Subject: Self-driving mower for our sports grounds

Hello,

We look after football pitches and golf fairways for clubs and towns. We run the machines ourselves, and our own mechanics repair them on site. We want a battery-powered robotic lawn mower that finds its way without a buried wire. We would take 500 a year.

One machine should mow a pitch of 7,000 m² on one charge. We plan on 4 km/h and 5.3 hours at a mean draw of 190 W, at 48 V to suit our chargers. The cut must be adjustable from the office between 20 and 80 mm. Our banks reach 15°, and humps and ruts of 15 mm must not leave bald patches.

The trailer bays are 1.1 m square and 600 mm high, and the gates are 1.1 m wide. Two people must lift the mower, so keep it under 75 kg.

It works in rain and is hosed down afterwards: IPX5, please. It will meet goalposts. The front must stand 1,000 N from straight ahead, in the middle or near either end. People cross our grounds, so the mower will be judged to EN 50636-2-107. The cutters must stand still within 2 s of the stop button or of the mower being lifted.

Blades, wheels and batteries must be changeable on the field with hand tools. Anything that wears or gets hit should be replaceable by itself.

We aim to pay about €12,000 per machine. At our numbers, expensive tooling would have to earn its place.

We understand that you machine, weld, form sheet and tube, and coat in house. Your usual suppliers do castings, forgings, plastics and rubber moulding, thermoforming, extrusions, gears, springs and circuit boards.

Kind regards,
Head of Machinery

---

**A pitch on one charge**

The pitch sets the width. At 4 km/h for 5.3 h, and with a quarter lost to overlap and turns, each metre of cut mows 15,900 m². I need at least 440 mm and choose 516 mm, which gives 8,200 m². The energy is 190 W × 5.3 h = 1 kWh, so I take two bought 48 V packs of 0.5 kWh. They stand under a rear lid and pull out by hand.

A reel cuts finely but needs setting and grinding, which is poor work for a mechanic on a field. I choose discs with pivoting razor blades, each held by one shoulder screw. A single disc would need 516 mm of length between the axles and would bridge ruts. Two side by side need 254 mm and follow the ground separately. Their blade circles have a radius of 127 mm on centres 262 mm apart, so they pass 8 mm apart. That can leave a strip of 8 to 11 mm standing, so the controller shifts the routes from one mowing to the next.

A steered axle would need its own motor and couldn't turn on the spot. I drive two rear wheels separately and let two casters trail. The wheels are 410 mm across. For the slope I use my heavier mass estimate of 67 kg: 657 N × sin 15° = 170 N, plus about 63 N of rolling drag. That is 233 N × 0.205 m / 2 = 24 N m per wheel. A 200 W motor gives 0.64 N m at 3,000 rpm. Through 50:1 and losses that is 28 N m at up to 60 rpm, or 4.6 km/h. The 1 N m spring brake holds about 50 N m at the wheel. Two 6004 bearings in an aluminium housing carry each axle, so the gearbox's output shaft carries torque only.

**Heads that ride over ruts**

Raising the whole body to set the cut would move the cameras and the centre of gravity. I lift only the heads. Each hangs on two parallel links of 170 mm, so it rises without tipping. The links are level at a 10 mm cut and 32° up at 100 mm, so above the lowest cut a blow from ahead pushes a head upward. A steel cradle lifts both upper links, and each head can float 8°, up to 24 mm, above its setting.

Two heads of 22 N on 170 mm need 7.5 N m. A self-locking worm motor of 3.5 N m, geared 204:17, gives about 38 N m after losses. The rest is for mud, springs and the rubber bellows that seal each head to the tub.

The links are 70 × 40 × 3 aluminium tube, because a closed section resists twist, and twist is what would bring the blades together. I estimate that 195 N sideways on one skid moves its disc 2.1 mm, so both skids pushed inward at once take 4.2 mm. Blade circles 4 mm apart could then meet, and clashing blades throw splinters. That is why I leave 8 mm. The wider uncut strip stays open: either the buyer agrees that it waits for the next mowing, or one disc must move ahead and inward, so that the cut paths overlap while the blade circles stay apart. The estimate has to be tested before release. If the discs move farther, the blades must be shorter still; the cut stays well over 440 mm.

Each disc sits directly on a 0.5 N m motor, with no belt to replace. An aluminium guard outside the blades is also the skid.

**A nose that meets goalposts**

Four wheels on a rigid frame would lift one off uneven ground. The front beam therefore rocks ±3.5° on a central pin, 20 mm at each caster. With one caster carrying the whole front, I allow 219 N × 0.321 m = 70 N m. One rubber stop at 50 mm then sees 1.41 kN.

A blow at the bumper's tip is harder: 1,000 N × 0.374 m = 374 N m about the pin. On the 29.94 mm journal that gives 142 MPa. In the pin's bracket, bolts 154 mm apart take 2.43 kN a side, and the thrust itself adds 0.5 kN on the struck side. Beside the pin, 61 mm from the bolts, the 65 mm high plate sees about 182 MPa at 9.5 mm thick. At 6.35 mm it would see 409 MPa, more than S355 bears. Four M6 bolts hold the whole front axle, so a bent one comes off as a unit.

The bumper slides 35 mm against two springs, and ramps on it press two sealed switches. That distance stops the mower from about 0.45 m/s, but 4 km/h is 1.11 m/s. The cameras have to slow it first. Where their view is lost or unclear, the controller holds 0.45 m/s, and less down a bank, where stopping within 35 mm on wet grass is still to be tested.

After reversing, the casters point forward. With its face 756 mm ahead of the rear axle, the bumper would stand some 18 mm behind them, and up to 25 mm at its swept ends. A blow on one end also slews that tip 35 mm × 624 / 500 = 44 mm back. Together that is 69 mm, so I set the bumper 70 mm farther forward, at 826 mm, on arms 135 mm long.

**Water out, power off**

The body is a vacuum-formed ASA tub under a vacuum-formed shell. Injection tools of this size would not pay at 500 a year, and the price aim settles it. Foam tape inboard of the shell's 16 screws seals the joint, a breather passes the air that the bellows pump, and a duckbill valve drains the tub. Cameras and antenna sit in a low head at 513 mm. A mast would see farther but wouldn't fit the trailer.

The stop button has two contacts. One turns off the drives' supply, and the other takes the supply from every motor card's gate drivers. The wheel brakes close, and a resistor across each disc motor brakes it in an estimated 1.6 s. For lifting, each caster stem slides down 8 mm in its bearings, and a sensor with 3 mm range loses the fork. If only the rear is lifted, the casters stay down, and the main board's inertial sensor has to notice the tilt. Since banks tilt it too, the drive axles need their own lift sensor, still to be worked out.

**How the pieces are made**

- Frame, beam, bumper and forks are laser-cut sheet and sawn tube, welded and powder coated. This needs no tools and suits the price.
- Wheels, caster halves and discs repeat and have ribs or thin shells, so they are moulded in glass-filled nylon with draft.
- The sensor head's housing and the small caps are moulded too.
- Tyres and bellows are pressed in rubber.
- Axles, pins, hubs and motor housings are turned.
- Motors, gearboxes, bearings, packs, cameras, computer, switches and sensors are bought.

**Cables, assembly and service**

The disc cables run along the lower links with slack for the full lift. The bumper cable hangs in a loop under the beam. The stop and rain leads have enough slack to lift the shell 300 mm before unplugging.

Heads, cradle and electronics deck are built on the bench. The heads and cradle go into the frame, the frame into the tub, and the deck on top. Axle units enter from outside, and the front axle bolts to the nose. Bellows, guards and discs go on from below, then the shell, packs and lid. On the field, a drive wheel comes off after its snap cap and six M6 bolts.

**Against the email**

- 7,000 m² and 5.3 h: 8,200 m² by calculation at 190 W. To be tested, since both discs at full load draw far more. After 5.3 h the packs are empty, and the pitch alone takes 85% of them, so their size has to be worked out for ageing and cold. The uncut strip between the discs stays open too.
- 48 V: met by the packs. Their 13 cells in series charge to 13 × 4.2 V = 54.6 V. Do the buyer's chargers end there, and fit the M20 socket?
- No buried wire: a satellite receiver and cameras are fitted. How well they hold a route is to be tested.
- 4 km/h: met, with 4.6 km/h available.
- 15° banks: the torque is there, 24 of 28 N m. Grip on wet grass is to be tested.
- 20 to 80 mm cut: met, with 10 to 100 mm. A motor and a 4G link are there for setting it from the office, but the software is still to be written.
- 15 mm ruts: about 21 mm of float at an 80 mm cut, more below that; above it the bellows shorten the float. The skids feel only what passes under the outer sides, so the cut itself is to be tested.
- Bay and gate: met. The mower is 1,038 × 757 × 513 mm with casters trailing, and about 934 mm wide with both turned out. Casters that point forward stay behind the bumper's face and add no length.
- Under 75 kg: specified at 62 kg, while my piece-by-piece estimate is 67.3 kg. Both pass; to be weighed.
- IPX5: to be tested.
- 1,000 N: the pin sees 142 MPa and the bracket 182 MPa, about half of what S355 bears. The whole path, and the plastic caps on the last 60 mm of the bumper, are to be tested.
- 2 s stop and EN 50636-2-107: missed when only the rear is lifted, and missed in front, where the guards leave the discs open and I expect the foot test to fail. The rest is to be tested. Each guard needs a front barrier that keeps feet out, with gaps to be worked out so that grass still reaches the blades and the casters swing clear. The model that follows has neither these barriers nor the drive axles' lift sensor yet, and both hold up its release.
- Field repairs: met for blades, wheels and batteries. Replacing each worn or hit piece by itself is missed where pieces are bonded or welded together: a tyre is changed with its wheel, and a bent bumper arm with the front beam. A bonded end cap would take the bumper's bar with it, so one M6 bolt and lock nut hold each cap. Would the buyer take a wheel with its tyre, and a beam with its arms, as one spare part each? If not, they must be made separable.
- €12,000: not costed. Nor are the moulds for plastics and rubber, so whether they earn their place has to be worked out. Vacuum forming, untooled steelwork and bought drives serve the price.

design.py (build123d, millimetres) builds the pieces and their assembly, and ends with product, the parts list, where each made piece names the folder of its shop programs. Its other words: bodies: what moves as one, the first standing still; joins: how the copies of a body hold; joints: a tree, each at 0 in the pose drawn; stops: copies that meet at the end of a range; loops: pins that close a linkage; couples: gears, screws, belts and cables; followers: pushed along until they touch; rolls: how it runs on the floor; springs: their two ends; cables: drawn only; order: each copy with the way it comes from, and how far; show: about six seconds of the product at work; along: threaded on before the wire is fixed; yearly: how many are made in a year; spec: the ratings, loads, sizes and flows of such a product; drives: what moves each axis. Part 1 of 5:

FILE: design.py
"""Robotic turf mower: two drive wheels, a rocking front beam with two casters and a bumper, two floating cutting discs."""

import functools
import math

from build123d import *


# The origin lies on the ground under the middle of the rear axle; the mower drives toward -y, and its left is +x.
LENGTH, WIDTH, HEIGHT = 1037.6, 757, 513
SIDES, NAMES = (1, -1), ("left", "right")
T_THIN, T_LIGHT, T_FRAME, T_LINK = 1.52, 1.9, 2.66, 3.04  # stock sheet
T_PLATE, T_THICK, T_HEAVY, T_LUG = 4.76, 6.35, 9.53, 15.88  # stock plate
CLEAR = {3: 3.4, 4: 4.5, 5: 5.5, 6: 6.6, 8: 9, 12: 12.5}  # clearance holes
PITCH = {3: 0.5, 4: 0.7, 5: 0.8, 6: 1, 8: 1.25, 12: 1.75}
CLINCH = {4: (5.4, 7.9, 2), 5: (6.4, 8.7, 2), 6: (8.7, 11, 4)}  # self-clinching nuts: shank, body, height
PRESS = {"608": 0.01, "6001": 0.01, "6004": 0.02, "tolerance ring": 0.06}  # the seat of each pressed ring is so much smaller
END_PLAY, SQUEEZE = 0.3, 0.2  # axial play of what turns; the share by which flat rubber is squeezed
FOAM_T, FOAM_GAP = 1.5, 1  # the head's foam gasket, and the gap that metal holds it to
SUNK_M4, STANDOFF_D = 9, 4.2  # countersink for ISO 10642 M4; shank of an M3 standoff

# Shell
SHELL_WALL, SHELL_DRAFT, SHELL_EDGE_R, SHELL_BLEND_R = 4, 3, 13, 10
SKIRT_Z, NOSE_Z, TAIL_Z = 216, 279, 380  # lower edge at the shoulders, the nose and the tail
SHELL_PLAN = [(119, -666, 30), (341, -428, 30), (341, -258, 30), (252, -170, 14), (252, 220, 60)]  # left half at SKIRT_Z: x, y, corner radius
SKIRT_LINE = [(-760, NOSE_Z), (-653, NOSE_Z), (-427, SKIRT_Z), (-253, SKIRT_Z), (-160, TAIL_Z), (320, TAIL_Z)]
SKIRT_R = 25
ROOF_Z, ROOF_KNEE_Y, ROOF_SLOPE, ROOF_R = 445, -134, 10.6, 1200  # level behind the knee, falling toward the nose
CROWN_PLAN = [(95, -592), (297, -399), (293, -275), (140, -120)]  # foot of the raised, faceted middle
CROWN_Y, CROWN_Z, CROWN_SLOPE, CROWN_R = -525, 402, 9.4, 2700  # the vault
CROWN_FACET, CREASE_R = 25, 24
SEAT_Z, SEAT_R, SEAT_FLARE = 403, 82, 40  # level seat under the sensor head
STOP_AT, STOP_HOLE = (-176, -95), 16.5
STOP_BOSS_Z, STOP_BOSS_R, STOP_BOSS_DRAFT, STOP_BOSS_EDGE_R = 465, 19, 12, 9
SHELL_SCREWS = [(69, -608), (182, -541), (270, -456), (310, -350), (293, -252), (238, -198), (217, -10), (217, 120)]
HATCH, HATCH_Y, HATCH_R = (330, 120), 95, 8  # battery opening
CURB_W, CURB_H, CURB_DRAFT = 17, 5.5, 55  # keeps rain out of the opening
RAIN_AT, RAIN_HOLE, RAIN_SEAL = (176, -25), 12.5, (12, 24)  # rain sensor; the flat rubber under its head: bore, outside

# Tub
TUB_WALL, TUB_DRAFT, TUB_Z = 4, 1.5, 145
TUB_EDGE_R, TUB_RIM_R = 12, 4
TUB_PLAN = [(120, -566, 30), (268, -420, 30), (268, -303, 30), (192, -215, 30), (192, 175, 30)]  # left half at the floor
TUB_FLANGE = [(109, -626, 20), (318, -427, 20), (318, -266, 20), (227, -175, 20), (227, 195, 50)]
RIVET_NUT_D, RIVET_NUT_HEAD = 7, (10, 4.2)  # M5 rivet nuts; the shell rests on their spacer heads, which hold the seal's squeeze to 30 %
TUB_SEAL = 6  # square foam tape, inboard of all the shell's screws
TUB_SEAL_PLAN = [(108.5, -602.5, 20), (304.5, -415, 20), (304.5, -272.5, 20), (211.5, -179.5, 20), (211.5, 194.5, 49.5)]
TUB_TOP_DROP = SHELL_WALL + RIVET_NUT_HEAD[1]
DRAIN_AT, DRAIN, DRAIN_ROOM = (0, 120), (8, 12, 14.5), 26  # duckbill valve under the hatch: bore, hole, flange; its hole in the frame

# Battery lid
LID_SIZE, LID_Y, LID_Z, LID_H = (390, 202), 97, 445.5, 12.5
LID_WALL, LID_DRAFT, LID_R, LID_EDGE_R = 3, 25, 26, 6
HINGE_X, HINGE_Y, HINGE_Z = 110, -5, 450
HINGE_W, HINGE_LEAF, HINGE_HOLES, HINGE_REACH = 40, 4.5, 24, 16
HINGE_NOTCH, FINGER_NOTCH = (HINGE_W + 8, 18, 3.5), (60, 14, 3.5)  # width, twice the depth, corner radius
LID_OPEN, LID_GASKET_W, LID_GASKET_H = 100, 5, 6
MAGNET, MAGNET_AT = (50, 10, 5), (130, 182)

# Sensor head: z = 0 at the seam
HEAD_Y, HEAD_Z, HEAD_R, HEAD_WALL = -449, 461, 109, 2.5
DOME_RISE, DOME_LIP, DOME_PLAY = HEIGHT - HEAD_Z, 2, 0.45  # the dome's lip hangs over the bowl
DOME_RIM_R, DOME_SEAL_R, DOME_SEAL_D, DOME_GROOVE = 104, 106.2, 2, (2.1, 1.4)  # sponge cord in the dome's rim
DOME_BAND, DOME_BAND_PROUD = 7, 0.6  # the band round the dome's foot
DOME_CURVE = [(107.5, 14), (100, 31), (82, 45), (50, 51)]
BOWL_R, BOWL_DEPTH, BOWL_FLAT = 107.5, 40, 56
BOWL_CURVE = [(104.5, -14), (96.5, -26), (80, -36)]
POD, POD_DRAFT, POD_R = (141, 82), 9, 7  # camera pod: width, length
FACE_Y, FACE_Z, FACE_TILT, BROW_Z = -81, -22, 15, -6.5
BROW_NOTCH, BROW_NOTCH_ANGLE = (5, 2, 1.2), 20  # two drip notches in the brow's edge: width, depth, height
STEREO_WINDOW, STEREO_AT, STEREO_PITCH = (80, 14), (-17, -22), 20
COLOUR_WINDOW, COLOUR_AT = (30, 23), (47, -20)
PANE_T, PANE_LAP = 2, 2
DOME_SCREWS = [(s * x, y) for s in SIDES for x, y in ((94, -22), (90, 36))]
BASE_Z = SEAT_Z + FOAM_GAP
SINK_W, SINK_H, SINK_Y = 66, HEAD_Z - BOWL_DEPTH - BASE_Z - T_LINK, (-78, 42)
SINK_FINS, SINK_SIDE, SINK_BASE = 10, 10, 5
SINK_HOLE_X, SINK_TOP_Y, SINK_FOOT_Y = 28, (-38, 30), (-20, 12)
SINK_PORT_Z, SINK_PORT_DEPTH = 7.5, 12
HEAD_BASE, HEAD_BASE_R, HEAD_BASE_LIP, HEAD_SCREWS = (124, 100), 30, 16, [(x, y) for x in (-40, 40) for y in (-36, 32)]
HEAD_NUT_H, HEAD_NUT_THREAD = 10, 8  # closed clinch nuts on the base; their screws come from inside the shell
HEAD_GASKET, HEAD_GASKET_Y, HEAD_GASKET_HOLES = (104, 90, 16), -2, (10, 13)  # round the washers, and tight round the cable bush
HEAD_CABLE_Y, HEAD_CABLE_HOLE, CABLE_BUSH = 30, 14, (10, 13.8, 21.5, 15.8, 1)
COMPUTER, COMPUTER_Y, COMPUTER_WINDOW = (76, 48, 20), -4, (44, 40)
COMPUTER_FOOT, COMPUTER_SOCKET_Z, CARRIER_W, ANTENNA_LEAD_Y = 2, 10, 116, 60
GROUND_PLANE_D, POST_H, ANTENNA, ANTENNA_PCD = 150, 40, (70, 18), 40
CAMERA_DEPTH = 20

# Frame
FRAME_X, FRAME_Z, FRAME_REAR = 182, TUB_Z + TUB_WALL, 154
FRAME_FRONT, FRAME_BEND_R = -553, 3
SIDE_FRONT, CHEEK_REAR, CHEEK_Z = -245, -186, 280
DECK_Z, LEDGE_W = 255, 22
FLOOR_PLAN = [(116, FRAME_FRONT, 10), (255, -415, 10), (255, -308, 10), (170, SIDE_FRONT - 6)]
FLOOR_TOP = FRAME_Z + T_FRAME
FLOOR_SCREWS = [(x, y) for x in (-140, 140) for y in (-120, 125)]
NOSE_BOLTS = [(x, -535) for x in (-98, 98)]
BULKHEAD_Y, SPINE, SPINE_Z, SPINE_END = (-182, -60), 40, 180, -52
FRONT_PLATE_Y, FRONT_PLATE_W, FRONT_PLATE_TOP = -555, 186, 296
DECK_Y, DECK_T, DECK_X = (-178, 158), 2.28, 180
DECK_SCREWS = [(x, y) for x in (-169, 169) for y in (-160, -70, 70, 140)]
TUBE_WALL, TUBE_R = 2, 4

# Wheel drives: z is the distance from the mower's middle, along the axle
WHEEL_R, WHEEL_W, WHEEL_IN = 205, 105, 252
TYRE_R, LUGS, LUG_W = 200, 24, 10
LUG_EDGE_L, LUG_MID_L = 34, 28
RIM_R, RIM_LIP, WHEEL_WALL, WHEEL_DRAFT = 189, 4, 4, 0.5
DISH_R, DISH_FLOOR_R, DISH_DEPTH = 178, 140, 22
PAD_R, PAD_H = 42, 3
SPOKES, SPOKE_FROM, SPOKE_W = 6, 78, (46, 76)
SPOKE_DROP, SPOKE_DRAFT = 4, 22
WHEEL_RIB_T, WHEEL_RIB_H = 2.8, 34
WHEEL_CAP_D, WHEEL_CAP_H, WHEEL_CAP_WALL = 96, 25, 2.5
WHEEL_PLATE_D, WHEEL_CAP_BEAD = 90.6, 0.4
WHEEL_PCD, WHEEL_BOLTS, HUB_PILOT = 58, 6, 30
HUB_FACE = WHEEL_IN + WHEEL_W - DISH_DEPTH + PAD_H - WHEEL_WALL
HUB_D, HUB_FLANGE_D, HUB_FLANGE_T, HUB_L = 38, 76, 9, 29
WHEEL_COLLAR_BORE, WHEEL_RIB_BLEND_R = HUB_FLANGE_D + 1, 3  # the ribs run into a collar round the hub's flange
AXLE_D, AXLE_COLLAR, AXLE_FROM, AXLE_TO = 20, 25, 152, HUB_FACE + 2
KEY, KEY_L, KEY_SEAT, KEY_AT = 6, 22, 3.5, (167, HUB_FACE - 13)  # DIN 6885 A 6 x 6 x 22
B6004, B6001, B608 = (20, 42, 12, 27), (12, 28, 8, 17.1), (8, 22, 7, 12.5)  # bore, outside, width, inner ring
AXLE_BEARINGS, AXLE_SEAL, AXLE_SEAL_Z, AXLE_LAND = (187, 238), (28, 40, 7), 253, 36
HOUSING_D, HOUSING_SHOULDER, HOUSING_POCKET = 80, 209, (10, 4)  # the pockets fit over the gearbox's screws
HOUSING_NOSE, HOUSING_END = 52, 261
AXLE_GROMMET, AXLE_THREAD = (84, 88, 95), 21  # grommet: bore, hole, flange
GEARBOX_D, GEARBOX_L, GEARBOX_PCD, DRIVE_RATIO = 80, 62, 66, 50
DRIVE_MOTOR, DRIVE_BRAKE, DRIVE_ENCODER = (76, 55), (56, 29), (44, 13)  # diameter, length

# Front beam and its pivot
BEAM_Y, BEAM_Z, BEAM, SWIVEL_X = -628, 207, 40, 321
BEAM_TOP = BEAM_Z + BEAM / 2
BEAM_WALL = 3  # its top wall carries the pivot's lug
PIVOT_Z, PIVOT_D, PIVOT_SPIGOT, ROCK = 263, 30, 32, 3.5
BRACKET_Y, BRACKET_W, BRACKET_Z, BRACKET_R = -573, 175, (235, 300), 5
BRACKET_BOLTS = [(x, z) for x in (-77, 77) for z in (245, 283)]
ROCK_STOP, ROCK_STOP_L = 20, 50  # square bar
BUFFER, BUFFER_X, BUFFER_Y = (20, 15, 18), 50, -620  # diameter, height, stud
ROCK_STOP_Z = PIVOT_Z - (PIVOT_Z - BEAM_TOP) / math.cos(math.radians(ROCK)) + (BUFFER_X + BUFFER[0] / 2) * math.tan(math.radians(ROCK)) + BUFFER[1]
BOSS_D, BOSS_Y, PIVOT_BUSH = 44, (-636.5, -586), (30, 34, 26, 42, 2)  # bush: bore, outside, length, flange, its thickness
LUG_Y, PIVOT_LUG_W, PIVOT_LUG_R, PIVOT_WASHER_D = -632, 72, 29, 60
LUG_HOLE, LUG_HOLES = 4, [(x, 233 - PIVOT_Z) for x in (-28, 28)]
COVER_W, COVER_FRONT, COVER_R = 130, -651, 25
SLEEVE_D, SLEEVE_GROMMET = 10, (9, 18, 19.6)  # bore, hole, flange
PIN_BOLT_THREAD, BEAM_VENT = 16, 5
SWIVEL_D, SWIVEL_Z, SWIVEL_BEARINGS = 57, (178, 254), (179, 216)
CASTER_DROP, STEM_PLAY = 8, 0.04  # a caster that leaves the ground slides down in its bearings, out of its sensor's reach
DROP_SENSOR, DROP_SENSOR_X, DROP_SENSOR_GAP, DROP_SENSOR_HOLES = (8, 8, 40), 295, 1.5, (195, 211)  # behind the beam, over the fork's crown
SWIVEL_CAP_D, SWIVEL_CAP_H, SWIVEL_CAP_PLUG = 54, 3, 8
SWIVEL_CAP_WALL, SWIVEL_CAP_GRIP = 2.5, 0.2
GUSSET_R, GUSSET_L, GUSSET_TIP_R = 40, 105, 12

# Bumper
BUMPER_W, BUMPER_Y, BUMPER_DEPTH = 748, -826, 30  # ahead of casters that point forward, even with one end pushed in
BUMPER_CAP_L, BUMPER_PLUG_L, BUMPER_CAP_WALL = 60, 22, 2.5
BUMPER_REAR, BUMPER_TRAVEL = BUMPER_Y + BUMPER_DEPTH, 35  # enough to stop from the 0.45 m/s at which the mower nears what its cameras see
ARM_X, ARM, ARM_FRONT, BUMPER_BOLT_Y = 250, 30, -783, -773
SHOE_W, SHOE_Y, BUMPER_WINDOW = 30, (-822, -760), (40, 36, 4)  # the arms run into the bar through its windows
BUMPER_SLEEVE_D, PLUNGER_D, PLUNGER_ENDS, PLUNGER_EYE = 9, 25, (-82, 12), 9.1  # the plunger's ends lie behind and ahead of its bolt
BUMPER_SLOT_W, BUMPER_SPRING_HOLE = 10.5, 24  # a blow on one end slews the bar in its slots; the springs reach into the beam
SWITCH_X, SWITCH_Y, SWITCH_HOLES, SWITCH = 112, -755, 13, (19, 10, 12)
SWITCH_PIN, SWITCH_TRAVEL, SHELF_Z, SHELF_W = (4, 6), 4, 192, 30  # plunger: diameter, height
CAM_GAP, CAM_PRESS, CAM_ANGLE, CAM_H = 1.5, 3, 30, 12  # a ramp on the bar presses the plunger in, and then slides over it

# Casters: z = 0 on the ground, the wheel trails toward +y
CASTER_R, CASTER_W, TRAIL, CASTER_POSE = 80, 84, 65, 10
CASTER_DISC_R, CASTER_BARREL_R, CASTER_WALL = 73, 68, 3
CHEVRONS, CHEVRON_ROWS, CHEVRON = 28, (11, 30), (15, 11, 4.5)  # chevron: width, length, stroke
CHEVRON_H, CHEVRON_DRAFT, TREAD_DROP = 2, 25, 5
TYRE_STRETCH = 1.5  # the caster tyre's bore is under size by this all round
CHEVRON_HEEL = 2  # the legs end blunt
FORK_W, FORK_TOP, FORK_Y = 100, 174, (-41, 39)
FORK_NOSE_R, FORK_BEND_R, FORK_KNEE_Z = 28, 5, 148
STEM_HEAD, STEM_NECK, STEM_TOP = (32, 4), 25, 253
CASTER_SPACER_D, CASTER_SPACER_BORE, TOLERANCE_RING_D = 16, 12.2, 29.5

# Height lift and links. A link's frame has its pivot at the origin and its free end toward -y.
DISC_X, CUT_HEIGHT, CUT_RANGE = 131, 95, (10, 100)
ROD_Y, ROD_Z, ROD_D, LINK_L = -223, (180, 260), 16, 170
LINK_RISE = CUT_HEIGHT - CUT_RANGE[0]  # the links lie level at the lowest cut and rise from there, so a blow from ahead lifts a head
LINK_ANGLE = math.degrees(math.asin(LINK_RISE / LINK_L))
LINK_SWING = math.degrees(math.asin((CUT_RANGE[1] - CUT_RANGE[0]) / LINK_L))
DISC_Y = ROD_Y - math.sqrt(LINK_L**2 - LINK_RISE**2)
LINK_W, LINK_TOP, LINK_EYE_R, FLOAT = 70, 22, 15, 8
LINK_H, LINK_WALL, LINK_ACCESS, LINK_NOTCH = 40, 3, 26, (20, 12)  # stock tube; in its floor a hole for the hanger's nut, and at each end a notch for the motor's cable: width, depth
HANGER_SLOT, HANGER_SLOT_SHIFT = 4, 2  # the hanger's bolt wanders so far in the link as the head floats
LINK_BUSH, E_CLIP, ROD_SPACER = (16, 18, 9, 24, 1), (12, 23, 1.3), (20, 1.5)  # E-clip: groove, outside, thickness; spacer tube: outside, wall
CHEEK_X, CHEEK_W, CHEEK_FOOT = LINK_W / 2 + LINK_BUSH[4] + END_PLAY, 64, 17
CRADLE_X, CRADLE_Z, CRADLE_Y, HANGER_Y = 178, 57, (-85, -38), -62
MODULE, PINION_TEETH, SECTOR_TEETH, SECTOR_HALF_ANGLE = 1.25, 17, 204, 20
SECTOR_X = LINK_BUSH[2] / 2 - LINK_BUSH[4]  # its left face; its bush lies midway between the heads
MESH_ANGLE, GEAR_CENTRES = 16, MODULE * (PINION_TEETH + SECTOR_TEETH) / 2
PINION_Y = ROD_Y - GEAR_CENTRES * math.cos(math.radians(MESH_ANGLE))
PINION_Z = ROD_Z[1] + GEAR_CENTRES * math.sin(math.radians(MESH_ANGLE))
PINION_W, PINION_HUB, LIFT_PLATE_X = 8, (17, 10.5), 11
WORM_HOLES, WORM_SHAFT, WORM_FLAT = [(x, y) for x in (-35, 13) for y in (-15, 15)], 8, 7
WORM_PILOT, WORM_SETTING = 13, 3  # the motor slides in slots, to set the gears' backlash
HOME_SENSOR_AT, HOME_SENSOR_GAP = (-338, 257), 1

# Cutting heads: z is the height over the ground. The two blade circles pass 8 apart, however the blades swing.
CUT_WIDTH, DISC_D, BLADES, BLADE_PIVOT_R = 516, 228, 6, 105
BLADE_W, BLADE_T, BLADE_HEEL = 18, 0.61, 11
BLADE_HOLE, BLADE_BEVEL, BLADE_CORNER = 5.3, 20, 0.5
BLADE_TIP = math.sqrt((CUT_WIDTH / 2 - DISC_X - BLADE_PIVOT_R) ** 2 - (BLADE_W / 2) ** 2)
DISC_Z, DISC_WALL, DISC_RIM_H = 96, 3, 6
DISC_STEP_R, DISC_TOP = (84, 94), 104.5
DISC_HUB_D, DISC_HUB_H, DISC_PCD, DISC_PILOT = 44, 7, 32, 20
GUARD_Z, GUARD_X, GUARD_Y = 112.5, 141, (-90, 150)
GUARD_R, GUARD_EDGE_Z, GUARD_BEND_R, SKID_RAMP = 60, 88, 6, (40, 18)  # ramp: run, rise
BELLOWS_T, BELLOWS_R, BELLOWS_FLANGE, BELLOWS_FOLD = 1, (99, 121), 2, (107, 121.5)
PLEAT_R, PLEAT_GAP, PLEAT_LEAN = (72, 96), 2, 1  # a flat pleat above the bellows' cone
BELLOWS_BEADS, BELLOWS_BEAD, BELLOWS_LIP = (104.5, 118.5), (2.5, 0.6), (6, 2)  # radii of the flange's beads; a bead's and the lip's width and height
RING_PCD, RING_SCREWS, RING_D, TUB_HEAD_HOLE = 224, 8, (204, 244), 196
RING_SLEEVE, RING_SLEEVE_HOLE = (5.3, 8, TUB_WALL + BELLOWS_FLANGE), 8.5  # the ring's bolts clamp through these
GUARD_TOP = GUARD_Z + T_PLATE
MOTOR_Z = GUARD_TOP + BELLOWS_LIP[1] * (1 - SQUEEZE)
MOTOR_D, MOTOR_TOP, MOTOR_PCD = 76, 166, 68
MOTOR_SPIGOT, MOTOR_PAD, GUARD_PCD, MOTOR_LID_T = 32, 54, 46, 8  # the guard seats on the pad, inside the bellows' lip
STATOR, STATOR_Z, ROTOR = (60, 43, 10), 141, (41.8, 33, 14)  # outside, bore, length
CUTTER_SEAL, SPINDLE_BEARINGS, GLAND_Y = (12, 22, 7), (123, 161), -21
LID_THREAD, GUARD_THREAD, SPINDLE_THREAD = 12, 9, 13
SPINDLE_FLAT_L, LID_POCKET = 8.5, 18
LID_O_RING, LID_GROOVE, LID_GROOVE_Z = (57, 1.5), (57.7, 2), 162.5  # O-ring: bore, cord; groove: root, width
WAVE_WASHER = (23, 27.6, 0.3, 1.4)  # bore, outside, thickness, working height of 3.4 free

# Electrics
PACK, PACK_X, PACK_RIB_H, PACK_RIBS = (160, 110, 168), 83, 3, {1: 24, -1: 14}  # the rear rib is the wider, so a pack fits one way only
BAY_H, BAY_W, PACK_PLUG = 90, 320, (40, 16, 12)
MAIN_BOARD, CARD, BOARD_Y, CARD_X = (150, 140), (72, 76), -96, 122
CARD_Y, BOARD_T, STANDOFF_H = (-136, -58), 1.6, 8
BOARD_HOLE, BOARD_INSET, BOARD_PROP_Y = 3.2, 4.5, 24
BOX_Y, BOX_W, BOX_H, BOX_NOTCH = (-174, -20), 316, 70, (52, 72, 8)  # the boards' cover; its notch: width, twice the depth, corner radius
BOX_POSTS, GROMMET = [(x, y) for x in (-80.5, 80.5) for y in (-164, -28)], (32, 40, 46)  # grommet: bore, hole, flange
RESISTOR, RESISTOR_FOOT, RESISTOR_AT, RESISTOR_HOLES = (65, 27, 24), (47, 3.5), (122, 10), [(-17.5, -18.5), (17.5, 18.5)]
PLUG_H = {"XT60": 24, "XT30": 16, "Mini-Fit": 20, "VH": 16, "XH": 10, "PH": 8}  # mated, over the board
FUSES, FUSE_PEG_D = [(s * 40, 50) for s in SIDES], 2.4  # the packs' blade fuse holders
MAIN_PLUGS = {  # the middle of each socket on its board, and its kind
    **{
        f"{side} {name}": (s * x, y, kind) for side, s in zip(NAMES, SIDES) for name, x, y, kind in (
            ("pack", 40, 61, "XT60"), ("thermistor", 60, 62, "PH"), ("drop", 39, -63, "XH"),
            ("wheel", 58, 9, "XT30"), ("disc", 58, -9, "XT30"), ("wheel link", 69, 12, "PH"), ("disc link", 69, -12, "PH"),
        )
    },
    "charger": (0, 62.5, "VH"), "switch": (-37, 4, "PH"), "resistor": (36, 9, "VH"),
    "bumper": (-52, -63, "XH"), "stop": (-16, -63, "PH"), "head": (0, -63, "VH"), "rain": (15, -63, "XH"), "home": (27, -63, "XH"), "lift": (55, -63, "XH"),
}
CARD_PLUGS = {
    "feed": (-30, 11, "XT30"), "motor": (28, 19, "Mini-Fit"),
    "link": (-21.5, -33, "PH"), "encoder": (-9, -33, "XH"), "halls": (6.5, -33, "XH"), "brake": (20.5, -33, "XH"),
}
MAIN_SWITCH_AT, CHARGE_AT, BREATHER_AT = (-45, 220), (45, 220), (0, 364)  # on the tub's rear wall: x, z; the first two lie under the deck
SWITCH_SEAL, CHARGE_SEAL, BREATHER_SEAL = (22, 26), (20, 26), (25, 33)  # flat rubber under their heads: bore, outside
PANEL_SEAL_T = 1.5 * (1 - SQUEEZE)
FRONT_GLANDS = [(-62, 318), *[(s * 98, BEAM_Z) for s in SIDES]]  # on its front wall: for the bumper's switches, and each drop sensor
WALL_HOLES = [(MAIN_SWITCH_AT, 1, 22.5), (CHARGE_AT, 1, 20.5), (BREATHER_AT, 1, 25.5)]  # 1 is the rear wall, -1 the front
WALL_HOLES += [(at, -1, 12.5) for at in FRONT_GLANDS] + [(at, -1, SLEEVE_GROMMET[1]) for at in BRACKET_BOLTS]


UP = (Align.CENTER, Align.CENTER, Align.MIN)
DOWN = (Align.CENTER, Align.CENTER, Align.MAX)


def sin(degrees):
    return math.sin(math.radians(degrees))


def cos(degrees):
    return math.cos(math.radians(degrees))


def tan(degrees):
    return math.tan(math.radians(degrees))


def circle_of(radius, count, start=0):
    return [(radius * cos(start + 360 * k / count), radius * sin(start + 360 * k / count)) for k in range(count)]


def mirrored(points):
    """The points of the left half, then those of the right half, in order round the outline."""
    return [*points, *[(-p[0], *p[1:]) for p in reversed(points)]]


def outline(points, plane=Plane.XY):
    """A sketch through corners (u, v) or (u, v, radius)."""
    area = sum(a[0] * b[1] - a[1] * b[0] for a, b in zip(points, [*points[1:], points[0]]))
    with BuildSketch(plane) as sketch:
        Polygon(*[p[:2] for p in (points if area > 0 else points[::-1])], align=None)
        for p in points:
            if len(p) > 2 and p[2]:
                fillet(sketch.vertices().sort_by_distance((p[0], p[1], 0))[0], p[2])
    return sketch.sketch


def chamfered(points):
    """Corners (r, z) of a turned section, from corners that may carry a chamfer: (r, z, chamfer)."""
    out = []
    for before, p, after in zip([points[-1], *points], points, [*points[1:], points[0]]):
        if len(p) == 2:
            out.append(p)
            continue
        for q in (before, after):
            share = p[2] / math.dist(p[:2], q[:2])
            out.append((p[0] + (q[0] - p[0]) * share, p[1] + (q[1] - p[1]) * share))
    return out


def sleeve_section(bore, outside, start, end, chamfer=0.3):
    return [(d / 2, z, chamfer) for d, z in ((bore, start), (outside, start), (outside, end), (bore, end))]


def half_section(points):
    """The sketch to revolve about Z."""
    return outline(chamfered(points), Plane.XZ)


def inset_corners(points, inset):
    """The corners of an anticlockwise polygon whose sides have moved inward."""
    out = []
    for before, p, after in zip([points[-1], *points], points, [*points[1:], points[0]]):
        a, b = (Vector(p[1] - before[1], before[0] - p[0]).normalized(), Vector(after[1] - p[1], p[0] - after[0]).normalized())
        shift = (a + b) * (inset / (1 + a.dot(b)))
        hollow = a.cross(b).Z < 0
        out.append((p[0] - shift.X, p[1] - shift.Y, *[r + (inset if hollow else -inset) for r in p[2:]]))
    return out


def drafted(points, z, height, angle):
    """A prism on the corners (x, y, radius) that narrows upward by the angle, or widens if that is negative."""
    with BuildPart() as prism:
        extrude(outline(points, Plane.XY.offset(z)), amount=height)
        draft([f for f in prism.faces() if abs(f.normal_at().Z) < 0.5], Plane.XY.offset(z), angle)
    return prism.part


def bent(line, thickness, radius, plane):
    """The section of a bent sheet that lies to the left of the line (u, v); radius is inside each bend."""
    radii = radius if isinstance(radius, list) else [radius] * (len(line) - 2)
    ways = [Vector(b[0] - a[0], b[1] - a[1]).normalized() for a, b in zip(line, line[1:])]
    near, far = [], []
    for k, p in enumerate(line):
        a, b = ways[max(k - 1, 0)], ways[min(k, len(ways) - 1)]
        shift = Vector(-a.Y - b.Y, a.X + b.X) * (thickness / (1 + a.dot(b)))
        r = radii[k - 1] if 0 < k < len(ways) else 0
        left = a.cross(b).Z > 0
        near.append((*p, r and r + thickness * left))
        far.append((p[0] + shift.X, p[1] + shift.Y, r and r + thickness * (not left)))
    return outline(near + far[::-1], plane)


def tangent_outline(points, centre, radius):
    """Anticlockwise corners whose two ends run on, as tangents, to a circle."""
    touches = []
    for p, s in ((points[-1], 1), (points[0], -1)):
        way = Vector(p[0] - centre[0], p[1] - centre[1])
        touch = way.normalized().rotate(Axis.Z, s * math.degrees(math.acos(radius / way.length))) * radius
        touches.append((centre[0] + touch.X, centre[1] + touch.Y))
    return [*points, *touches]


def ring(bore, outside, height):
    with BuildPart() as part:
        Cylinder(outside / 2, height, align=UP)
        Cylinder(bore / 2, height, align=UP, mode=Mode.SUBTRACT)
    return part.part


# ---------------------------------------------------------------- shell, tub and lid


def below_roof(drop):
    """All that lies more than drop under the shell's ledge."""
    knee = (ROOF_KNEE_Y + drop * tan(ROOF_SLOPE / 2), ROOF_Z - drop)
    side = [(-800, 0), (400, 0), (400, knee[1]), (*knee, ROOF_R - drop), (-800, knee[1] - (800 + knee[0]) * tan(ROOF_SLOPE))]
    with BuildPart() as room:
        extrude(outline(side, Plane.YZ), amount=500, both=True)
    return room.part


def on_roof(x, y, drop=0):
    """The place on the ledge over (x, y), square to it and drop under it."""
    end = ROOF_KNEE_Y + ROOF_R * tan(ROOF_SLOPE / 2)
    slope = min(max(math.degrees(math.asin((end - y) / ROOF_R)), 0), ROOF_SLOPE)
    z = ROOF_Z + (y - ROOF_KNEE_Y) * tan(slope) if slope == ROOF_SLOPE else ROOF_Z - ROOF_R * (1 - cos(slope))
    return Location((x, y, z), (slope, 0, 0)) * Pos(0, 0, -drop)


def below_skirt():
    """All that lies under the shell's lower edge."""
    side = [(SKIRT_LINE[0][0], SKIRT_Z - 40), (SKIRT_LINE[-1][0], SKIRT_Z - 40), SKIRT_LINE[-1], *[(*p, SKIRT_R) for p in SKIRT_LINE[-2:0:-1]], SKIRT_LINE[0]]
    with BuildPart() as room:
        extrude(outline(side, Plane.YZ), amount=440, both=True)
    return room.part


def crown_form(inset):
    """The raised middle of the roof: eight facets under a shallow vault."""
    sunk = 22  # it starts under the ledge
    ledge = Plane(Location((0, ROOF_KNEE_Y, ROOF_Z), (ROOF_SLOPE, 0, 0)))
    foot = [(x, (y - ROOF_KNEE_Y) / cos(ROOF_SLOPE)) for x, y in mirrored(CROWN_PLAN)]
    foot = inset_corners(foot, inset / sin(CROWN_FACET) - sunk / tan(CROWN_FACET))
    vault = Plane(origin=(0, CROWN_Y, CROWN_Z), x_dir=(0, sin(CROWN_SLOPE), -cos(CROWN_SLOPE)), z_dir=(0, cos(CROWN_SLOPE), sin(CROWN_SLOPE)))
    with BuildPart() as crown:
        extrude(outline(foot, ledge.offset(-sunk)), amount=sunk + 40, taper=90 - CROWN_FACET)
        with BuildSketch(vault):
            with Locations((CROWN_R, 0)):
                Circle(CROWN_R - inset)
        extrude(amount=600, both=True, mode=Mode.INTERSECT)
        fillet([e for e in crown.edges() if ledge.to_local_coords(e.center()).Z > 1 - sunk], CREASE_R - inset)
        extrude(outline([p[:2] for p in inset_corners(mirrored(SHELL_PLAN), 26)]), amount=HEIGHT, mode=Mode.INTERSECT)
    return crown.part


def curb_form(inset):
    """The raised rim of the battery opening."""
    sunk, (half_x, half_y) = SHELL_WALL + 1, (size / 2 + CURB_W for size in HATCH)
    foot = mirrored([(half_x, HATCH_Y - half_y, HATCH_R + CURB_W), (half_x, HATCH_Y + half_y, HATCH_R + CURB_W)])
    with BuildPart() as curb:
        extrude(
            outline(inset_corners(foot, inset / cos(CURB_DRAFT) - sunk * tan(CURB_DRAFT)), Plane.XY.offset(ROOF_Z - sunk)),
            amount=sunk + CURB_H - inset, taper=CURB_DRAFT,
        )
        fillet(curb.faces().sort_by(Axis.Z)[-1].edges(), SHELL_EDGE_R - inset)
    return curb.part


def revolved(section, at):
    with BuildPart() as body:
        revolve(outline(section, Plane(at, (1, 0, 0), (0, -1, 0))), Axis(at, (0, 0, 1)))
    return body.part


def creases(form):
    """The edges of the roof at which two faces meet at an angle."""
    faces = {}
    for face in form.faces():
        for edge in face.edges():
            faces.setdefault(edge, []).append(face)
    normals = {edge: [face.normal_at(edge @ 0.5) for face in pair] for edge, pair in faces.items() if (edge @ 0.5).Z > NOSE_Z}
    return [edge for edge, pair in normals.items() if pair[0].get_angle(pair[-1]) > 3]


@functools.cache
def shell_form(inset):
    """The shell as a solid: its outside, or with inset its inside."""
    past = 30  # the skirt runs on under its lower edge
    plan = inset_corners(mirrored(SHELL_PLAN), inset / cos(SHELL_DRAFT) - past * tan(SHELL_DRAFT))
    boss_r = STOP_BOSS_R - inset / cos(STOP_BOSS_DRAFT) + inset * tan(STOP_BOSS_DRAFT)
    boss = [(0, -35), (boss_r + 35 * tan(STOP_BOSS_DRAFT), -35), (boss_r, 0, STOP_BOSS_EDGE_R - inset), (0, 0)]
    seat_r = SEAT_R + inset / cos(SEAT_FLARE) - inset * tan(SEAT_FLARE)
    seat = [(0, 0), (seat_r, 0, SHELL_BLEND_R + inset), (seat_r + 50 * tan(SEAT_FLARE), 50), (0, 50)]
    with BuildPart() as form:
        add(drafted(plan, SKIRT_Z - past, HEIGHT - SKIRT_Z, SHELL_DRAFT))
        add(below_roof(inset), mode=Mode.INTERSECT)
        top = [f for f in form.faces() if f.normal_at().Z > 0.9]
        fillet([e for f in top for e in f.edges() if sum(e in g.edges() for g in top) == 1], SHELL_EDGE_R - inset)
        for raised in (crown_form(inset), curb_form(inset), revolved(boss, (*STOP_AT, STOP_BOSS_Z - inset))):
            add(raised)
            fillet(creases(form.part), SHELL_BLEND_R + inset)
        add(revolved(seat, (0, HEAD_Y, SEAT_Z - inset)), mode=Mode.SUBTRACT)
        fillet(creases(form.part), SHELL_EDGE_R - inset)
    return form.part


@functools.cache
def tub_form(inset):
    """The tub and all over its flange, as a solid: its outside, or with inset its inside."""
    plan = inset_corners(mirrored(TUB_PLAN), inset / cos(TUB_DRAFT) - inset * tan(TUB_DRAFT))
    with BuildPart() as form:
        with Locations((0, -200, TUB_Z)):
            Box(900, 1100, HEIGHT, align=UP)
        add(below_roof(TUB_TOP_DROP + TUB_WALL - inset), mode=Mode.SUBTRACT)
        add(drafted(plan, TUB_Z + inset, 320, -TUB_DRAFT))
        walls = [f for f in form.faces() if abs(f.normal_at().Z + sin(TUB_DRAFT)) < 0.01]
        rims = [e for f in walls for e in f.edges() if sum(e in g.edges() for g in walls) == 1]
        fillet([e for e in rims if e.center().Z > DECK_Z], TUB_RIM_R + inset)
        fillet(form.faces().sort_by(Axis.Z)[0].edges(), TUB_EDGE_R - inset)
    return form.part


def hinge_screws():
    return [(s * HINGE_X + k * HINGE_HOLES / 2, HINGE_Y + HINGE_REACH) for s in SIDES for k in (-1, 1)]


def on_tub_wall(x, z, way):
    """The place on the outside of the tub's rear (way 1) or front wall (-1), with its z axis pointing out."""
    y = TUB_PLAN[-1 if way > 0 else 0][1] + way * (z - TUB_Z) * tan(TUB_DRAFT)
    return Location((x, y, z), (-way * (90 + TUB_DRAFT), 0, 0))


def ring_screws():
    return [(s * DISC_X + x, round(DISC_Y) + y) for s in SIDES for x, y in circle_of(RING_PCD / 2, RING_SCREWS)]


def make_shell():
    with BuildPart() as shell:
        add(shell_form(0))
        add(shell_form(SHELL_WALL), mode=Mode.SUBTRACT)
        add(below_skirt(), mode=Mode.SUBTRACT)
        with Locations([on_roof(x, y) for x, y in mirrored(SHELL_SCREWS)]):
            Cylinder(CLEAR[6] / 2, 4 * SHELL_WALL, mode=Mode.SUBTRACT)
        with BuildSketch(Plane.XY.offset(SEAT_Z - 10)):
            with Locations((0, HATCH_Y)):
                RectangleRounded(*HATCH, HATCH_R)
            with Locations(STOP_AT):
                Circle(STOP_HOLE / 2)
            with Locations(RAIN_AT):
                Circle(RAIN_HOLE / 2)
            with Locations(hinge_screws()):
                Circle(CLEAR[4] / 2)
            with Locations([(x, HEAD_Y + y) for x, y in HEAD_SCREWS]):
                Circle(CLEAR[5] / 2)
            with Locations((0, HEAD_Y + HEAD_CABLE_Y)):
                Circle(HEAD_CABLE_HOLE / 2)
        extrude(amount=90, mode=Mode.SUBTRACT)
    return shell.part


def make_tub():
    with BuildPart() as tub:
        extrude(outline(mirrored(TUB_FLANGE)), amount=HEIGHT)  # flange under the shell's ledge
        add(tub_form(0), mode=Mode.INTERSECT)
        add(tub_form(TUB_WALL), mode=Mode.SUBTRACT)
        with Locations([on_roof(x, y, TUB_TOP_DROP) for x, y in mirrored(SHELL_SCREWS)]):
            Cylinder(RIVET_NUT_D / 2, 3 * TUB_WALL, mode=Mode.SUBTRACT)
        with BuildSketch(Plane.XY.offset(TUB_Z)):
            with Locations([(s * DISC_X, round(DISC_Y)) for s in SIDES]):
                Circle(TUB_HEAD_HOLE / 2)
            with Locations(ring_screws()):
                Circle(RING_SLEEVE_HOLE / 2)
            with Locations(FLOOR_SCREWS + NOSE_BOLTS):
                Circle(CLEAR[6] / 2)
            with Locations(DRAIN_AT):
                Circle(DRAIN[1] / 2)
        extrude(amount=TUB_WALL, mode=Mode.SUBTRACT)
        with Locations((0, 0, WHEEL_R)):
            Cylinder(AXLE_GROMMET[1] / 2, 2 * WHEEL_IN, rotation=(0, 90, 0), mode=Mode.SUBTRACT)
        for at, way, d in WALL_HOLES:
            with Locations(on_tub_wall(*at, way)):
                Cylinder(d / 2, 4 * TUB_WALL, mode=Mode.SUBTRACT)
    return tub.part


def lid_foot(inset):
    half_x, half_y = (size / 2 for size in LID_SIZE)
    return inset_corners(mirrored([(half_x, -half_y, LID_R), (half_x, half_y, LID_R)]), inset / cos(LID_DRAFT))


def lid_form(inset):
    """The lid as a solid: its outside, or with inset its inside."""
    with BuildPart() as form:
        extrude(outline(lid_foot(inset)), amount=LID_H - inset, taper=LID_DRAFT)
        fillet(form.faces().sort_by(Axis.Z)[-1].edges(), LID_EDGE_R - inset)
    return form.part


def make_battery_lid():
    with BuildPart() as lid:
        add(lid_form(0))
        add(lid_form(LID_WALL), mode=Mode.SUBTRACT)
        with BuildSketch():
            with Locations([(s * HINGE_X, -LID_SIZE[1] / 2) for s in SIDES]):
                RectangleRounded(*HINGE_NOTCH)  # room for the hinges
            with Locations((0, LID_SIZE[1] / 2)):
                RectangleRounded(*FINGER_NOTCH)
            with Locations([(x, y - LID_Y) for x, y in hinge_screws()]):
                Circle(CLEAR[4] / 2)
        extrude(amount=LID_H, mode=Mode.SUBTRACT)
    return lid.part


def make_lid_gasket():
    """Frame of extra soft urethane foam round the battery opening."""
    with BuildPart() as gasket:
        with BuildSketch():
            RectangleRounded(*[size + 2 * LID_GASKET_W for size in HATCH], HATCH_R + LID_GASKET_W)
            RectangleRounded(*HATCH, HATCH_R, mode=Mode.SUBTRACT)
        extrude(amount=LID_GASKET_H)
    return gasket.part


# ---------------------------------------------------------------- sensor head

FACE = Plane((0, FACE_Y, FACE_Z), (1, 0, 0), (0, -cos(FACE_TILT), -sin(FACE_TILT)))  # the camera face; it looks a little down
BOWL_FLOOR = HEAD_WALL - BOWL_DEPTH
POSTS = [(s * SINK_HOLE_X, y) for s in SIDES for y in SINK_TOP_Y]
SINK_FEET = [(s * SINK_HOLE_X, y) for s in SIDES for y in SINK_FOOT_Y]
CARRIER_OUT = -HEAD_WALL - PANE_T - CAMERA_DEPTH - 0.5  # the cameras' backs, from the face
CARRIER_Z, ANTENNA_SCREWS = BOWL_FLOOR + COMPUTER_FOOT + POST_H, circle_of(ANTENNA_PCD / 2, 3, 90)


def on_face(at):
    """Where a window's middle (x, z) lies on the camera face."""
    return at[0], (at[1] - FACE_Z) / cos(FACE_TILT)


def bulge(start, through, end, tangents, inset):
    """A round body's curved side, or with inset the inside of its wall."""
    curve = Edge.make_spline([Vector(r, 0, z) for r, z in (start, *through, end)], [Vector(r, 0, z) for r, z in tangents])
    if not inset:
        return curve
    inward = 1 if end[1] > start[1] else -1
    points = [curve @ (k / 10) + (curve % (k / 10)).cross(Vector(0, inward, 0)) * inset for k in range(11)]
    return Edge.make_spline(points, [curve % 0, curve % 1])


def round_body(side, past=0):
    """The solid within a curved side that starts at the seam."""
    a, b = side @ 0, side @ 1
    corners = [b, Vector(0, 0, b.Z), Vector(0, 0, a.Z + past), Vector(a.X, 0, a.Z + past), a]
    with BuildPart() as body:
        revolve(Face(Wire([side, *[Edge.make_line(p, q) for p, q in zip(corners, corners[1:]) if (p - q).length > 0.01]])), Axis.Z)
    return body.part


@functools.cache
def dome_form(inset):
    return round_body(bulge((HEAD_R - DOME_BAND_PROUD, 0), DOME_CURVE, (6, DOME_RISE), ((-0.03, 1), (-1, 0)), inset), -0.2 * bool(inset))


@functools.cache
def bowl_form(inset):
    """The head's lower housing as a solid: its outside, or with inset its inside."""
    half, back = POD[0] / 2 - inset / cos(POD_DRAFT), FACE_Y + POD[1]
    front = [FACE.offset(-inset).from_local_coords((0, v, 0)) for v in (-40, 20)]
    pod_side = [(inset - BOWL_DEPTH + 0.6, POD_R - inset), (BROW_Z + 1 + inset, 0)]
    with BuildPart() as form:
        with BuildSketch(Plane.XZ.offset(-back)):
            add(outline(mirrored([(half + z * tan(POD_DRAFT), z, r) for z, r in pod_side])))
        extrude(amount=POD[1] + 15)  # camera pod
        Cylinder(BOWL_R - 1.2 - inset, 2 * BOWL_DEPTH, mode=Mode.INTERSECT)
        add(round_body(bulge((BOWL_R, 0), BOWL_CURVE, (BOWL_FLAT, -BOWL_DEPTH), ((-0.12, -1), (-1, 0)), inset), 0.4 * bool(inset)))
        rise = (BROW_Z + inset - front[0].Z) / (front[1].Z - front[0].Z)
        brow = front[0] + (front[1] - front[0]) * rise
        extrude(
            outline([(front[0].Y, front[0].Z), (brow.Y, brow.Z), (-130, brow.Z), (-130, front[0].Z)], Plane.YZ), amount=HEAD_R, both=True, mode=Mode.SUBTRACT,
        )
    return form.part


def make_head_dome():
    with BuildPart() as dome:
        add(dome_form(0))
        revolve(half_section([(DOME_RIM_R, 0), (HEAD_R, 0), (HEAD_R - 0.1, DOME_BAND), (DOME_RIM_R, DOME_BAND + 3)]), Axis.Z)
        room = dome_form(HEAD_WALL) & Pos(0, 0, -1) * Cone(DOME_RIM_R, DOME_RIM_R - 1, DOME_RISE + 1, align=UP, mode=Mode.PRIVATE)
        add(room - [Pos(*at, -1) * Cone(3.3, 3.7, 45, align=UP, mode=Mode.PRIVATE) for at in DOME_SCREWS], mode=Mode.SUBTRACT)  # with screw bosses
        groove = [(DOME_SEAL_R + x, z) for x, z in mirrored([(DOME_GROOVE[0] / 2, 0), (DOME_GROOVE[0] / 2 - 0.05, DOME_GROOVE[1])])]
        revolve(half_section(groove), Axis.Z, mode=Mode.SUBTRACT)
        revolve(half_section([(BOWL_R + DOME_PLAY, 0), (BOWL_R + DOME_PLAY + 0.05, -DOME_LIP), (HEAD_R, -DOME_LIP), (HEAD_R, 0)]), Axis.Z)  # lip over the bowl
        for at in DOME_SCREWS:
            add(Pos(*at, -0.1) * Cone(1.5, 1.15, 40, align=UP, mode=Mode.PRIVATE) & dome_form(HEAD_WALL), mode=Mode.SUBTRACT)
    return dome.part


def head_windows():
    with BuildSketch(Plane.XZ.offset(-FACE_Y - 9)) as windows:
        with Locations(STEREO_AT):
            SlotOverall(*STEREO_WINDOW)
        with Locations(COLOUR_AT):
            RectangleRounded(*COLOUR_WINDOW, 4)
    return windows.sketch


def screw_wells(wall=0, floor=0):
    """Wells for the dome's screws, or with a wall and a floor the bosses round them."""
    return [Pos(*at, floor - HEAD_WALL) * Cone(4.4 + wall, 3.7 + wall, 30, align=DOWN, mode=Mode.PRIVATE) for at in DOME_SCREWS]


def make_head_bowl():
    with BuildPart() as bowl:
        add(bowl_form(0))
        Cylinder(BOWL_R, DOME_LIP, align=DOWN)  # spigot inside the dome's lip
        add(bowl_form(HEAD_WALL) - screw_wells(2, HEAD_WALL), mode=Mode.SUBTRACT)
        add(screw_wells(), mode=Mode.SUBTRACT)
        extrude(head_windows(), amount=20, mode=Mode.SUBTRACT)
        with Locations([Rot(0, 0, s * BROW_NOTCH_ANGLE) * Pos(0, -BOWL_R, BROW_Z) for s in SIDES]):
            Box(*BROW_NOTCH, align=(Align.CENTER, Align.MIN, Align.MIN), mode=Mode.SUBTRACT)
        with Locations(DOME_SCREWS):
            Cylinder(1.9, 10, mode=Mode.SUBTRACT)
        with BuildSketch(Plane.XY.offset(-BOWL_DEPTH)):
            with Locations(POSTS):
                Circle(CLEAR[4] / 2)
            with Locations((0, COMPUTER_Y)):
                RectangleRounded(*COMPUTER_WINDOW, 3)  # the computer's heat spreader reaches the sink
            with Locations((0, HEAD_CABLE_Y)):
                Circle(HEAD_CABLE_HOLE / 2)
        extrude(amount=HEAD_WALL, mode=Mode.SUBTRACT)
    return bowl.part

def make_stereo_pane():
    with BuildPart() as pane:
        with BuildSketch():
            SlotOverall(*[size + 2 * PANE_LAP for size in STEREO_WINDOW])
        extrude(amount=PANE_T)
    return pane.part


def make_colour_pane():
    with BuildPart() as pane:
        with BuildSketch():
            RectangleRounded(*[size + 1.5 * PANE_LAP for size in COLOUR_WINDOW], 6)
        extrude(amount=PANE_T)
    return pane.part


def sink_section():
    """Corners (x, z) of the extruded heat sink: fins down, between two thick sides."""
    inner = SINK_W / 2 - SINK_SIDE
    step = 2 * inner / (SINK_FINS + 0.6)
    slots = [-inner + k * step for k in range(SINK_FINS + 1)]
    teeth = [
        p for k, x in enumerate(slots)
        for p in ((x, 2 * bool(k)), (x, SINK_H - SINK_BASE), (x + 0.6 * step, SINK_H - SINK_BASE), (x + 0.6 * step, 2 * (k < SINK_FINS)))
    ]
    return [(-SINK_W / 2, 0), *teeth, (SINK_W / 2, 0), (SINK_W / 2, SINK_H), (-SINK_W / 2, SINK_H)]


def make_heat_sink():
    with BuildPart() as sink:
        extrude(outline(sink_section(), Plane.XZ.offset(-SINK_Y[1])), amount=SINK_Y[1] - SINK_Y[0])
        with Locations([(*at, SINK_H) for at in POSTS]):
            Cylinder(2, SINK_H, align=DOWN, mode=Mode.SUBTRACT)
        with Locations(SINK_FEET):
            Cylinder(2, SINK_H, align=UP, mode=Mode.SUBTRACT)
        with Locations((0, HEAD_CABLE_Y)):
            Cylinder(HEAD_CABLE_HOLE / 2, SINK_H, align=UP, mode=Mode.SUBTRACT)
        with Locations([(s * SINK_HOLE_X, SINK_Y[0], SINK_PORT_Z) for s in SIDES]):
            Cylinder(1.5, SINK_PORT_DEPTH - 2, rotation=(-90, 0, 0), align=UP, mode=Mode.SUBTRACT)  # M3, for an accessory bracket
    return sink.part


def make_head_base():
    """Its turned-up back shields the head's cable."""
    half, back = HEAD_BASE[0] / 2, HEAD_BASE[1] / 2
    with BuildPart() as base:
        extrude(bent([(-back, 0), (back, 0), (back, HEAD_BASE_LIP)], T_LINK, T_LINK, Plane.YZ), amount=half, both=True)
        fillet(base.edges().filter_by(Axis.Z).group_by(Axis.Y)[0], HEAD_BASE_R)
        fillet(base.edges().filter_by(Axis.Y).group_by(Axis.Z)[-1], 4)
        with Locations(HEAD_SCREWS):
            Cylinder(CLINCH[5][0] / 2, T_LINK, align=UP, mode=Mode.SUBTRACT)
        with Locations((0, HEAD_CABLE_Y)):
            Cylinder(HEAD_CABLE_HOLE / 2, T_LINK, align=UP, mode=Mode.SUBTRACT)
        with Locations([Location((*at, 0), (180, 0, 0)) for at in SINK_FEET]):
            CounterSinkHole(CLEAR[4] / 2, SUNK_M4 / 2, T_LINK, 90)
    return base.part


def make_head_gasket():
    """Soft urethane foam between the head's base and the shell."""
    with BuildPart() as gasket:
        with BuildSketch():
            with Locations((0, HEAD_GASKET_Y)):
                RectangleRounded(*HEAD_GASKET)
            for places, d in zip((HEAD_SCREWS, [(0, HEAD_CABLE_Y)]), HEAD_GASKET_HOLES):
                with Locations(places):
                    Circle(d / 2, mode=Mode.SUBTRACT)
        extrude(amount=FOAM_T)
    return gasket.part


def camera_screws():
    """Places (u, v) on the camera face behind which the cameras are screwed to their carrier."""
    return [(on_face(STEREO_AT)[0] + u, 4) for u in (-30, 30)] + [(on_face(COLOUR_AT)[0] + u, 4) for u in (-6, 6)]


def make_camera_carrier():
    """The antenna's ground plane."""
    back = FACE.offset(CARRIER_OUT)
    low, top = back.from_local_coords((0, -2, 0)), CARRIER_Z + T_THIN
    knee = low.Y - (top - low.Z) * tan(FACE_TILT)
    with BuildPart() as carrier:
        with BuildSketch(Plane.XY.offset(CARRIER_Z)):
            Circle(GROUND_PLANE_D / 2)
            split(bisect_by=Plane.XZ.offset(-knee - 22), keep=Keep.BOTTOM)
        extrude(amount=T_THIN)
        extrude(bent([(knee + 23, top), (knee, top), (low.Y, low.Z)], T_THIN, T_THIN, Plane.YZ), amount=CARRIER_W / 2, both=True)
        with BuildSketch(Plane.XY.offset(CARRIER_Z)):
            with Locations((0, ANTENNA_LEAD_Y)):
                Circle(6)
            with Locations(POSTS):
                Circle(CLEAR[4] / 2)
            with Locations(ANTENNA_SCREWS):
                Circle(CLEAR[3] / 2)
        extrude(amount=T_THIN, mode=Mode.SUBTRACT)
        with Locations([back.location * Pos(*at) for at in camera_screws()]):
            Cylinder(CLEAR[3] / 2, 4 * T_THIN, mode=Mode.SUBTRACT)
    return carrier.part


# ---------------------------------------------------------------- frame

GEARBOX_SCREWS, GEARBOX_FIXINGS = circle_of(GEARBOX_PCD / 2, 4, 45), circle_of(GEARBOX_PCD / 2, 2, 90)


def make_frame_tray():
    """Floor inside the whole tub, with two sides that carry the drives, the deck and the link rods."""
    with BuildPart() as tray:
        with BuildSketch(Plane.XY.offset(FRAME_Z)):
            inner = FRAME_X - FRAME_BEND_R - T_FRAME - 4
            add(outline(mirrored([*FLOOR_PLAN[:-1], (inner + 16, SIDE_FRONT - 5), (inner, SIDE_FRONT - 5), (inner, SIDE_FRONT + 1)])))
        extrude(amount=T_FRAME)
        low = [(-FRAME_X + LEDGE_W, DECK_Z), (-FRAME_X, DECK_Z), (-FRAME_X, FRAME_Z), (FRAME_X, FRAME_Z), (FRAME_X, DECK_Z), (FRAME_X - LEDGE_W, DECK_Z)]
        extrude(bent(low, T_FRAME, FRAME_BEND_R, Plane.XZ.offset(-FRAME_REAR)), amount=FRAME_REAR - CHEEK_REAR - 4)
        for top, start, end in ((DECK_Z - 10, CHEEK_REAR + 4, CHEEK_REAR), (CHEEK_Z, CHEEK_REAR, SIDE_FRONT)):
            high = [(-FRAME_X, top), (-FRAME_X, FRAME_Z), (FRAME_X, FRAME_Z), (FRAME_X, top)]
            extrude(bent(high, T_FRAME, FRAME_BEND_R, Plane.XZ.offset(-start)), amount=start - end)
        fillet(tray.edges().filter_by(Axis.X).group_by(Axis.Z)[-1], 12)
        with BuildSketch(Plane.YZ):
            with Locations((0, WHEEL_R)):
                Circle(B6004[1] / 2 + 0.15)
                with PolarLocations(GEARBOX_PCD / 2, 4, 45):
                    Circle(CLEAR[6] / 2)
                with Locations(GEARBOX_FIXINGS):
                    Circle(CLEAR[5] / 2)
            with Locations([(ROD_Y, z) for z in ROD_Z]):
                Circle(ROD_D / 2)
        extrude(amount=FRAME_X, both=True, mode=Mode.SUBTRACT)
        with BuildSketch(Plane.XY.offset(FRAME_Z)):
            with Locations([(s * DISC_X, round(DISC_Y)) for s in SIDES]):
                Circle(TUB_HEAD_HOLE / 2)
            with Locations(ring_screws() + FLOOR_SCREWS):
                Circle(CLINCH[5][0] / 2)
            with Locations(NOSE_BOLTS):
                Circle(CLINCH[6][0] / 2)
            with Locations(DRAIN_AT):
                Circle(DRAIN_ROOM / 2)
        extrude(amount=T_FRAME, mode=Mode.SUBTRACT)
        with Locations([(*at, DECK_Z) for at in DECK_SCREWS]):
            Cylinder(CLINCH[5][0] / 2, T_FRAME, align=DOWN, mode=Mode.SUBTRACT)
    return tray.part


def make_bulkhead():
    """The spine passes through two of these, which take its bending in their planes."""
    half, height = FRAME_X - T_FRAME, DECK_Z - T_FRAME - 4 - FLOOR_TOP
    with BuildPart() as bulkhead:
        with BuildSketch():
            add(outline(mirrored([(half - 6, 0), (half, 6), (half, height)])))
            with Locations([(s * 100, height / 2) for s in SIDES]):
                SlotOverall(90, 40, mode=Mode.SUBTRACT)
            with Locations((0, SPINE_Z - FLOOR_TOP)):
                RectangleRounded(SPINE + 0.4, SPINE + 0.4, TUBE_R, mode=Mode.SUBTRACT)
        extrude(amount=T_FRAME)
    return bulkhead.part


def box_tube(width, height, start, end, plane, wall=TUBE_WALL):
    """A length of rectangular tube along the plane's normal."""
    with BuildPart() as tube:
        with BuildSketch(plane.offset(start)):
            RectangleRounded(width, height, TUBE_R)
            RectangleRounded(width - 2 * wall, height - 2 * wall, TUBE_R - wall, mode=Mode.SUBTRACT)
        extrude(amount=end - start)
    return tube.part


SPINE_L = SPINE_END - FRONT_PLATE_Y - T_HEAVY


def make_spine():
    """The lower link rod passes through it, which halves that rod's span."""
    with BuildPart() as spine:
        add(box_tube(SPINE, SPINE, 0, SPINE_L, Plane.XY))
        with Locations((0, ROD_Z[0] - SPINE_Z, SPINE_END - ROD_Y)):
            Cylinder(ROD_D / 2, SPINE, rotation=(0, 90, 0), mode=Mode.SUBTRACT)
    return spine.part
